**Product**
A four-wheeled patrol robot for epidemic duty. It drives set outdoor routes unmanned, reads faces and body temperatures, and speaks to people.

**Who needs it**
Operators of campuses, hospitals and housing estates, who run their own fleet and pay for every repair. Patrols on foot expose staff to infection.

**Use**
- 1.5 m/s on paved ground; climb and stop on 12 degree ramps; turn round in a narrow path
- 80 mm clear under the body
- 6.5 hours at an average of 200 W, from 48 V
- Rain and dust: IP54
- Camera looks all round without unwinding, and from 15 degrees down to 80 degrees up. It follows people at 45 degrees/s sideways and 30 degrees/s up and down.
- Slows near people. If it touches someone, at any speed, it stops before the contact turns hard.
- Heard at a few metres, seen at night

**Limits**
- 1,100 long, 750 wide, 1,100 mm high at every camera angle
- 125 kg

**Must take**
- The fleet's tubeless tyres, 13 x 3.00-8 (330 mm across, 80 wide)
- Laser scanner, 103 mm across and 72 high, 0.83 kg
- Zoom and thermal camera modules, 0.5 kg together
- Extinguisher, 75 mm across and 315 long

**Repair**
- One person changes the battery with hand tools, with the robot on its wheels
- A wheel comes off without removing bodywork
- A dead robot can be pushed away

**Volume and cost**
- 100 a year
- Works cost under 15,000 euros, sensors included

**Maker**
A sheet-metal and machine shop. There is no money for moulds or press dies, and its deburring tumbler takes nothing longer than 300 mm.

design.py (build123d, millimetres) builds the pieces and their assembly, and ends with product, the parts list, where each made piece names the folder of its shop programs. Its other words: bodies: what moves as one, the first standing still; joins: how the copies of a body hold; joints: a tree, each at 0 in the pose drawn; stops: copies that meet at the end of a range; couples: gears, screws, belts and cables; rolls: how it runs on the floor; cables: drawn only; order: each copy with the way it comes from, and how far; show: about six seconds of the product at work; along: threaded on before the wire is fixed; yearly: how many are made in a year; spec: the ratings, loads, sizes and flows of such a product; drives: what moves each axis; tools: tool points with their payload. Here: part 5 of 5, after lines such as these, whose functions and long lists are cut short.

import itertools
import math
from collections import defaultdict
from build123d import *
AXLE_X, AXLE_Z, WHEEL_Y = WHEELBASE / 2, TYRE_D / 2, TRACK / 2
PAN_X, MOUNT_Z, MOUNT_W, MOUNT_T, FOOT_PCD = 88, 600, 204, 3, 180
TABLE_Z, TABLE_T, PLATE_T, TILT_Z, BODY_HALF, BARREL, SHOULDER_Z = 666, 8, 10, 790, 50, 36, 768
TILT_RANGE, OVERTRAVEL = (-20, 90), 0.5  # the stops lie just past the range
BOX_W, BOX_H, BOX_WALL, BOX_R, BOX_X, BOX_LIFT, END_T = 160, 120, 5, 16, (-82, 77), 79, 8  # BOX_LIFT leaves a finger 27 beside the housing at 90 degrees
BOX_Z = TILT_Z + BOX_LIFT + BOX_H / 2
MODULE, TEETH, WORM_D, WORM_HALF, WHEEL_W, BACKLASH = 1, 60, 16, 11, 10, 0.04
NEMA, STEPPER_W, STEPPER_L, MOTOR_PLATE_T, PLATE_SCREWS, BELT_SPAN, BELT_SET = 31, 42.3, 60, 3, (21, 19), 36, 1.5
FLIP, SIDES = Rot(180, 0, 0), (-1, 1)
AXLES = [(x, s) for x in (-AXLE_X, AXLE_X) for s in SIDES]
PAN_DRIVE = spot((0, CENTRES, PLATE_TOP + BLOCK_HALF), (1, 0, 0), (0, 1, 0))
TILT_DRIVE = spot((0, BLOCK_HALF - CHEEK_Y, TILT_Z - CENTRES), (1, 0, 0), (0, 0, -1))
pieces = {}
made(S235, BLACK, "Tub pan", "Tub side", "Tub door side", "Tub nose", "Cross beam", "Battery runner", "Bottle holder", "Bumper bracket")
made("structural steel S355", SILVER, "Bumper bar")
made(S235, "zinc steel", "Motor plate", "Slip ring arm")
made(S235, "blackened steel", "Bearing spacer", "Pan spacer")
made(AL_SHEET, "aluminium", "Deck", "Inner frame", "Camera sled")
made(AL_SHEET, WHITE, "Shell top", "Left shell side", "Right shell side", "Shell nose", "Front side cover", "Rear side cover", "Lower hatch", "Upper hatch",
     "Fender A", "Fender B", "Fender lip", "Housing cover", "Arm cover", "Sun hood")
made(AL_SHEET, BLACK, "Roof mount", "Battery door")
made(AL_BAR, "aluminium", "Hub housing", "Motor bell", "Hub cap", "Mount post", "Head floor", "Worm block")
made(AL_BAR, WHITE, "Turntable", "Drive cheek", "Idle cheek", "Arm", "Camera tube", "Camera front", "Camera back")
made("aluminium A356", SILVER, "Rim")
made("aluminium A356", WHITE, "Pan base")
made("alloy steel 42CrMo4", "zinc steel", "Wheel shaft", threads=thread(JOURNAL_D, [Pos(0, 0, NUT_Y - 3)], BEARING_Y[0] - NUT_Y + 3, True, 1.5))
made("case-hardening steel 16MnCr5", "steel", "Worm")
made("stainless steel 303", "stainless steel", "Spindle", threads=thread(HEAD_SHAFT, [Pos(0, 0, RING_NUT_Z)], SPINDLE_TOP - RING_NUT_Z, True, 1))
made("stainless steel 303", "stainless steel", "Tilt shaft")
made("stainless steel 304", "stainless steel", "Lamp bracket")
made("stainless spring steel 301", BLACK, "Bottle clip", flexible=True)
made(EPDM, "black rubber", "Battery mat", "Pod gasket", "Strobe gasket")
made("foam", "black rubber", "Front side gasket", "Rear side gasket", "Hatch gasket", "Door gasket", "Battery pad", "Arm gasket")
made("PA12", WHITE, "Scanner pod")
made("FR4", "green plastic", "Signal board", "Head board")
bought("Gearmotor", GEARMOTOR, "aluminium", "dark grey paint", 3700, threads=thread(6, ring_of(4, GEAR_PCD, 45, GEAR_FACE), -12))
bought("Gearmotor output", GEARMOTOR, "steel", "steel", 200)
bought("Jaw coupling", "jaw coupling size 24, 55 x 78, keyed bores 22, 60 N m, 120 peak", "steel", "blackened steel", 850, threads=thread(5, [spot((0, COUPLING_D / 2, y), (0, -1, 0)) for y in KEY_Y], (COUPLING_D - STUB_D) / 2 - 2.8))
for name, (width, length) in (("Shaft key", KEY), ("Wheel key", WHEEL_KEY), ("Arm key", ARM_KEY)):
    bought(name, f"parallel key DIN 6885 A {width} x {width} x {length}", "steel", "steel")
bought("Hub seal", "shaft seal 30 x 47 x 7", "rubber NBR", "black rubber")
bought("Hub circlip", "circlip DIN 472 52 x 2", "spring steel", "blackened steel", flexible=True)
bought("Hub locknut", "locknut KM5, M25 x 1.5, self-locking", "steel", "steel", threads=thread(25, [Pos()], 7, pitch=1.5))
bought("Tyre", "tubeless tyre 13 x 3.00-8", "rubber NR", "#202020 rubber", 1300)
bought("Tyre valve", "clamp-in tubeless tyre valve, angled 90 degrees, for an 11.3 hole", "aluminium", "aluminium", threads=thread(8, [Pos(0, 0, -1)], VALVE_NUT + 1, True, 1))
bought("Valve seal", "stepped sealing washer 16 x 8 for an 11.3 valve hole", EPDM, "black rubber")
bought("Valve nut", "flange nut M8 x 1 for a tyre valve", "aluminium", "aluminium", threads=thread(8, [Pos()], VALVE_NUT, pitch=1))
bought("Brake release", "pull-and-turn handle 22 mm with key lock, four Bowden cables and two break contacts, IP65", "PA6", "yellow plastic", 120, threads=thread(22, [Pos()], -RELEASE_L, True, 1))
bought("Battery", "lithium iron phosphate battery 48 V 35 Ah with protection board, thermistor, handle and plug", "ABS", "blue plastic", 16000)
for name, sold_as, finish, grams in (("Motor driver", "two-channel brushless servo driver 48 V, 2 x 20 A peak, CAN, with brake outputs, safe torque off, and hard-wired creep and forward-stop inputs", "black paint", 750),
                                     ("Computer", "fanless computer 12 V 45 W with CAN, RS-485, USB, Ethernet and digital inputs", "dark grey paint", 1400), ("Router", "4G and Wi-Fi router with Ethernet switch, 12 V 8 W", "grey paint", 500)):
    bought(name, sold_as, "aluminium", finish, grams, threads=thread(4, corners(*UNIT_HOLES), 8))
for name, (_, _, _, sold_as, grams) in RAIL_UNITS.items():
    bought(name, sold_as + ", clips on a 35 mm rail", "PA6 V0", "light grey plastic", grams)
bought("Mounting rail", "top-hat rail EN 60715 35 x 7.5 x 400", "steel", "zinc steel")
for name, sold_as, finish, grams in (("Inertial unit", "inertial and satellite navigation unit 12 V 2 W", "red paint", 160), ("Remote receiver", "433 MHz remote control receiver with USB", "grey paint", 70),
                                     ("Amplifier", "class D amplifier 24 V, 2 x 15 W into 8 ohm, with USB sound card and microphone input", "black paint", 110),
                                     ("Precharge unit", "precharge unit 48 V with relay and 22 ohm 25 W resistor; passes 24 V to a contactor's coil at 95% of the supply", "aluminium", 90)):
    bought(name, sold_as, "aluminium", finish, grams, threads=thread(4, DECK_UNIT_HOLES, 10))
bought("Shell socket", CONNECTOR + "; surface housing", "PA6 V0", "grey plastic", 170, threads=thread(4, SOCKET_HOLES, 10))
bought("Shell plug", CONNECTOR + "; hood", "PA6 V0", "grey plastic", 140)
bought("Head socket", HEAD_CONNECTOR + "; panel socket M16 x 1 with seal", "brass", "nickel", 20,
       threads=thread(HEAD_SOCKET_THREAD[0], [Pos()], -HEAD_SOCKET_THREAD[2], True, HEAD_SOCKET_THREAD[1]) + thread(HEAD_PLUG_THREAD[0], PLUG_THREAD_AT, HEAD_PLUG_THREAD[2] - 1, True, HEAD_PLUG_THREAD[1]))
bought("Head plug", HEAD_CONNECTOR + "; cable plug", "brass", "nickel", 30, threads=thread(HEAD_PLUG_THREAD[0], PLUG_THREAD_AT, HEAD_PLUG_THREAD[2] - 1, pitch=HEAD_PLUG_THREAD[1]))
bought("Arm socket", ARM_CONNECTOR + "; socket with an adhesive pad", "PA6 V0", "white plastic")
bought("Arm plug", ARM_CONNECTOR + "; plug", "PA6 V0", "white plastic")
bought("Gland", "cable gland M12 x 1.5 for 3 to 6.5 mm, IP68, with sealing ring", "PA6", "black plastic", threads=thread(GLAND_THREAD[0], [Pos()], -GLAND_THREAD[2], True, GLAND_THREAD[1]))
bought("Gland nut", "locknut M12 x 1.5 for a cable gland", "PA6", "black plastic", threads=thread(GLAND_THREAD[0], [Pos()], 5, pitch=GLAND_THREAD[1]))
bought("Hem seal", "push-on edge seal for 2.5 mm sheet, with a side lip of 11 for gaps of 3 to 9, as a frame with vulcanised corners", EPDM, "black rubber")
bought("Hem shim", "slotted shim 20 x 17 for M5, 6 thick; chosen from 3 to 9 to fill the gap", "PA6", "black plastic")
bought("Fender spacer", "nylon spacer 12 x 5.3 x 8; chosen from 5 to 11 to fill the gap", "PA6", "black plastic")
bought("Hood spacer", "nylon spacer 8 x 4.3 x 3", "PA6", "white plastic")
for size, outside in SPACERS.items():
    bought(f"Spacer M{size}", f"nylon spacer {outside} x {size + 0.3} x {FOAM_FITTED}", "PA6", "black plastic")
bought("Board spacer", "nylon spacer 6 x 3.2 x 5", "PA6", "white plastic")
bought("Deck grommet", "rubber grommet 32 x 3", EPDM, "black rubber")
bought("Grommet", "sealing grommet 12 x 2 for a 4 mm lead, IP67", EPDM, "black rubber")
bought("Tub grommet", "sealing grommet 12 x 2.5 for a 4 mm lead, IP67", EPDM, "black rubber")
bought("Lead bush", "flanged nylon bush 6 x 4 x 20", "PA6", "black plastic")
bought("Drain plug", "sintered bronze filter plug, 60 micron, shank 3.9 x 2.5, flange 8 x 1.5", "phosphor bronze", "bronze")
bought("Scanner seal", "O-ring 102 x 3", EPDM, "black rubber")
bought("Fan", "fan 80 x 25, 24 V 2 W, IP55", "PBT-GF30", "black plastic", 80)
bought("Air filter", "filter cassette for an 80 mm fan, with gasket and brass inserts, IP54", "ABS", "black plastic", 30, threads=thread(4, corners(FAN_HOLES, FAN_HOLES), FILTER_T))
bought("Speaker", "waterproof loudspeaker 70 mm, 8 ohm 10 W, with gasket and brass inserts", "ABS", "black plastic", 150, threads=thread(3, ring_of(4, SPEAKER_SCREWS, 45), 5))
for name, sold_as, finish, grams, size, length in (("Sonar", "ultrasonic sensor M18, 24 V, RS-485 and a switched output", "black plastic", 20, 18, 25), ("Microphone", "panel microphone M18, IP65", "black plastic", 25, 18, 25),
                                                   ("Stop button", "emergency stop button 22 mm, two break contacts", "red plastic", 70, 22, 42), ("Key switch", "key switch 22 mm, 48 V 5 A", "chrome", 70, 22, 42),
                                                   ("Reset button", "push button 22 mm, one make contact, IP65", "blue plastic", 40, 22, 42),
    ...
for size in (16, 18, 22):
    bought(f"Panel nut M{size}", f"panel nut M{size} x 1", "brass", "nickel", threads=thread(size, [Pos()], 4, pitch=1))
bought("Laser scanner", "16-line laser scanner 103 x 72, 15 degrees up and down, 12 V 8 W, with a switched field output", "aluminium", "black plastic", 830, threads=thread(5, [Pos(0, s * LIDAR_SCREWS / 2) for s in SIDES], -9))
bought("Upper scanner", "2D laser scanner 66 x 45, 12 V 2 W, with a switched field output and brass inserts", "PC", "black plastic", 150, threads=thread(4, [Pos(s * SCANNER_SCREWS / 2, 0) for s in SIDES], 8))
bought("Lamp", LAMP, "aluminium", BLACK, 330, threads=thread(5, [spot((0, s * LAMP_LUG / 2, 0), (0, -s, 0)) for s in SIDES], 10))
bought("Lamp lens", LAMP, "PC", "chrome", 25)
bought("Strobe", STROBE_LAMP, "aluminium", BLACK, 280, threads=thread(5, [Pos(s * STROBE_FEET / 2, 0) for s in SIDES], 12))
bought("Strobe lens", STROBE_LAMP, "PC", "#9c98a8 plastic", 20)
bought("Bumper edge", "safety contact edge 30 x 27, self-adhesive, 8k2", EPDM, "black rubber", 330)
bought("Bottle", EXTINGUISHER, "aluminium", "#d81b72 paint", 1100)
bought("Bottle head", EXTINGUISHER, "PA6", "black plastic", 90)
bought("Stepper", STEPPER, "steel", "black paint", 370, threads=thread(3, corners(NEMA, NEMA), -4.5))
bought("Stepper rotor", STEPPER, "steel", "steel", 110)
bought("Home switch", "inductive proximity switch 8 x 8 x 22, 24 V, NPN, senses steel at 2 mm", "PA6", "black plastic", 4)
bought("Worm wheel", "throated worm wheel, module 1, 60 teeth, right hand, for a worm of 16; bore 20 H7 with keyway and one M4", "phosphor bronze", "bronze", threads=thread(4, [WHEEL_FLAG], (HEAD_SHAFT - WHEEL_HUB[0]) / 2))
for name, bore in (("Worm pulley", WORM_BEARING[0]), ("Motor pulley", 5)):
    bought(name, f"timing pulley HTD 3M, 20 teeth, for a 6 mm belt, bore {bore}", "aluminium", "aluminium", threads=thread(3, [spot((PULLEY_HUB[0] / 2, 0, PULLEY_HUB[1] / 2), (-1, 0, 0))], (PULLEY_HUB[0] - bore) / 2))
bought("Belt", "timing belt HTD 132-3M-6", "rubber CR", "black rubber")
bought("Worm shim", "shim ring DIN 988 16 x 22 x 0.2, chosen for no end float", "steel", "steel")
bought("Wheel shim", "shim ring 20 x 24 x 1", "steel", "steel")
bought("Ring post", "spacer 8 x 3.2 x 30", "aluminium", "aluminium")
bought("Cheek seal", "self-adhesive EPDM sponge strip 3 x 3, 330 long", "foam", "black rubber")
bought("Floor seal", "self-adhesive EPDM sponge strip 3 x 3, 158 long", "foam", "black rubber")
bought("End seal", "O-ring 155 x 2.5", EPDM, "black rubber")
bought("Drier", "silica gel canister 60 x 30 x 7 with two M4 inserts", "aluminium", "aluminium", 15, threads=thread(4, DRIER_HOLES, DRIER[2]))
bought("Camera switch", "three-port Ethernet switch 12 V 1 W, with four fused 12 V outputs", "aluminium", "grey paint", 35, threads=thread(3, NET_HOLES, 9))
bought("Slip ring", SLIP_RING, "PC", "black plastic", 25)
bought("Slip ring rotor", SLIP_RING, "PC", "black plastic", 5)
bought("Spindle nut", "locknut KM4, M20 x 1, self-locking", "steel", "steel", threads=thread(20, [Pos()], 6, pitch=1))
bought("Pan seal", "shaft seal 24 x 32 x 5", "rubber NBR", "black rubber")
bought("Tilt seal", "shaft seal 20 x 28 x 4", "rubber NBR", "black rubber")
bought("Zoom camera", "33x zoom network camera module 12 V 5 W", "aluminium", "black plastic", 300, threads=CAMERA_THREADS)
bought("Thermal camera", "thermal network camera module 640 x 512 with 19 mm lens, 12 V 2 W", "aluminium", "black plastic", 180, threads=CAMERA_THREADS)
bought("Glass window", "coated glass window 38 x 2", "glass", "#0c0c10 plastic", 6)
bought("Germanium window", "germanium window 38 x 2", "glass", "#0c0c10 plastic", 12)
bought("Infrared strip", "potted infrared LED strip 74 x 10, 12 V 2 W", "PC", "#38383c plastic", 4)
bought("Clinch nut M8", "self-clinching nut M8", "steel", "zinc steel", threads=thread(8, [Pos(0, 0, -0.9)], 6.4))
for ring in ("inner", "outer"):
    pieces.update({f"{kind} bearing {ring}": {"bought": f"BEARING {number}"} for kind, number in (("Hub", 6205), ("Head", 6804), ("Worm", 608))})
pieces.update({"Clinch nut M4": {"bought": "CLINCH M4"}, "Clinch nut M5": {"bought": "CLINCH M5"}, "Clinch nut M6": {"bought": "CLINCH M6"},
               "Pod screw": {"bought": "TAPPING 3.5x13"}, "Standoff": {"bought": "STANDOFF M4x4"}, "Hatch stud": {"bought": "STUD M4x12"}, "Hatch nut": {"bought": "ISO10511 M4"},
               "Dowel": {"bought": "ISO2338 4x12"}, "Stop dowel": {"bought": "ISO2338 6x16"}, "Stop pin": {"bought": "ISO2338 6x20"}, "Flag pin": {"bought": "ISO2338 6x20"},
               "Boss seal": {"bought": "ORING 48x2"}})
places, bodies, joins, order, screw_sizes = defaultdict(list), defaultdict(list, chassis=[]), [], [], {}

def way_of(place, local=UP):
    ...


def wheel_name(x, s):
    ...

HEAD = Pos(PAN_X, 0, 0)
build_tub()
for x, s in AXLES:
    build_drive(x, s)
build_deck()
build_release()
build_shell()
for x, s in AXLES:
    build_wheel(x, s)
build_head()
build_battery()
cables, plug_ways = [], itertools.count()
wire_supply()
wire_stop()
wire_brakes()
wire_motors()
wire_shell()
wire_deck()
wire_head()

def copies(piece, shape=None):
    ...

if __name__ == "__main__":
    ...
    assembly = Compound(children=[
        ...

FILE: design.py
        *copies("Button screw M3x6"),  # Button screw M3x6
        *copies("Button screw M3x8"),  # Button screw M3x8
        *copies("Button screw M4x10"),  # Button screw M4x10
        *copies("Button screw M4x12"),  # Button screw M4x12
        *copies("Button screw M4x16"),  # Button screw M4x16
        *copies("Button screw M4x8"),  # Button screw M4x8
        *copies("Button screw M5x10"),  # Button screw M5x10
        *copies("Button screw M5x12"),  # Button screw M5x12
        *copies("Button screw M5x16"),  # Button screw M5x16
        *copies("Button screw M5x20"),  # Button screw M5x20
        *copies("Button screw M5x8"),  # Button screw M5x8
        *copies("Button screw M6x12"),  # Button screw M6x12
        *copies("Button screw M8x16"),  # Button screw M8x16
        *copies("Cap screw M3x10"),  # Cap screw M3x10
        *copies("Cap screw M3x12"),  # Cap screw M3x12
        *copies("Cap screw M3x40"),  # Cap screw M3x40
        *copies("Cap screw M3x8"),  # Cap screw M3x8
        *copies("Cap screw M4x12"),  # Cap screw M4x12
        *copies("Cap screw M4x16"),  # Cap screw M4x16
        *copies("Cap screw M4x30"),  # Cap screw M4x30
        *copies("Cap screw M5x16"),  # Cap screw M5x16
        *copies("Cap screw M6x16"),  # Cap screw M6x16
        *copies("Cap screw M8x25"),  # Cap screw M8x25
        *copies("Cap screw M8x50"),  # Cap screw M8x50
        *copies("Countersunk screw M4x10"),  # Countersunk screw M4x10
        *copies("Countersunk screw M4x12"),  # Countersunk screw M4x12
        *copies("Flag screw M4x6"),  # Flag screw M4x6
        *copies("Hatch bolt M8x12"),  # Hatch bolt M8x12
        *copies("Set screw M3x4"),  # Set screw M3x4
        *copies("Set screw M3x6"),  # Set screw M3x6
        *copies("Set screw M4x6"),  # Set screw M4x6
        *copies("Set screw M5x8"),  # Set screw M5x8
        *copies("Wheel bolt M8x20"),  # Wheel bolt M8x20
    ])

WHEELS = [wheel_name(x, s) for x, s in AXLES]
# At the joint, through the greased worm's 35% efficiency: the stepper gives 0.5 N m in microsteps at rest, 0.4 at the tilt's 400 rpm and 0.27 at the pan's 600; the camera asks 4.7 N m at most
HEAD_DRIVES = {"pan": (PAN_DRIVE, -TEETH, 5, 60), "tilt": (TILT_DRIVE, TEETH, 8, 40)}  # place, ratio, rated torque, speed
product = {
    "name": "Four-wheeled epidemic patrol robot",
    "yearly": 100,
    "pieces": pieces,
    "bodies": bodies,
    "joins": joins,
    "joints": [*({"name": wheel_name(x, s), "type": "hinge", "on": "chassis", "moves": wheel_name(x, s), "at": [x, s * WHEEL_Y, AXLE_Z], "axis": [0, -1, 0]} for x, s in AXLES),
               {"name": "pan", "type": "hinge", "on": "chassis", "moves": "pan", "at": [PAN_X, 0, TABLE_Z], "axis": [0, 0, 1]},
               {"name": "tilt", "type": "hinge", "on": "pan", "moves": "tilt", "at": [PAN_X, 0, TILT_Z], "axis": [0, 1, 0], "range": list(TILT_RANGE)},
               *({"name": f"{axis} {shaft}", "type": "hinge", "on": "pan", "moves": f"{axis} {shaft}", "at": list((HEAD * at * Pos(0, y)).position), "axis": way_of(at)}
                 for axis, (at, *_) in HEAD_DRIVES.items() for shaft, y in (("worm", 0), ("rotor", BELT_SPAN)))],
    "stops": [{"joint": "tilt", "at": end + s * OVERTRAVEL, "between": ["Stop pin-1", f"Stop dowel-{k}"]} for k, (s, end) in enumerate(zip(SIDES, TILT_RANGE), 1)],
    # The steppers turn the worms by belts, and the worms lock themselves; the pan worm walks round a fixed wheel. Worms and rotors are listed as following their joint
    "couples": [couple for k, (axis, (_, ratio, *_)) in enumerate(HEAD_DRIVES.items(), 1) for couple in (
        {"follows": f"{axis} worm", "drive": axis, "ratio": ratio, "between": [f"Worm-{k}", f"Worm wheel-{k}"]},
        {"follows": f"{axis} rotor", "drive": f"{axis} worm", "between": [f"Motor pulley-{k}", f"Worm pulley-{k}"], "belt": f"Belt-{k}"})],
    "drives": [*({"joint": name, "by": [f"Gearmotor-{k}", f"Gearmotor output-{k}"], "rated": 34, "peak": 68, "speed": 600, "brake": True} for k, name in enumerate(WHEELS, 1)),
               *({"joint": axis, "by": [f"Stepper-{k}", f"Stepper rotor-{k}"], "rated": rated, "peak": 10, "speed": speed} for k, (axis, (*_, rated, speed)) in enumerate(HEAD_DRIVES.items(), 1))],
    "tools": [{"on": "Camera front-1", "at": [PAN_X + BOX_X[0] - END_T, 0, BOX_Z], "payload_kg": 0}],  # the cameras are drawn; the head carries nothing more
    "rolls": {"along": [-1, 0, 0], "wheels": [[name, f"Tyre-{k}"] for k, name in enumerate(WHEELS, 1)]},
    "cables": cables,
    "order": order,
    "show": [{"move": {"roll": 700}, "seconds": 2}, {"move": {"pan": 70, "tilt": -20}, "seconds": 1}, {"light": True, "seconds": 0.5}, {"move": {"pan": -120, "tilt": 60}, "seconds": 1.5},
             {"move": {"pan": 0, "tilt": 0, "roll": 0}, "seconds": 2}],
    "spec": {"grams": 100000, "size": [995, 680, 991], "volts": 48, "watts": 200, "ip": 54, "run_hours": 6.5},
}
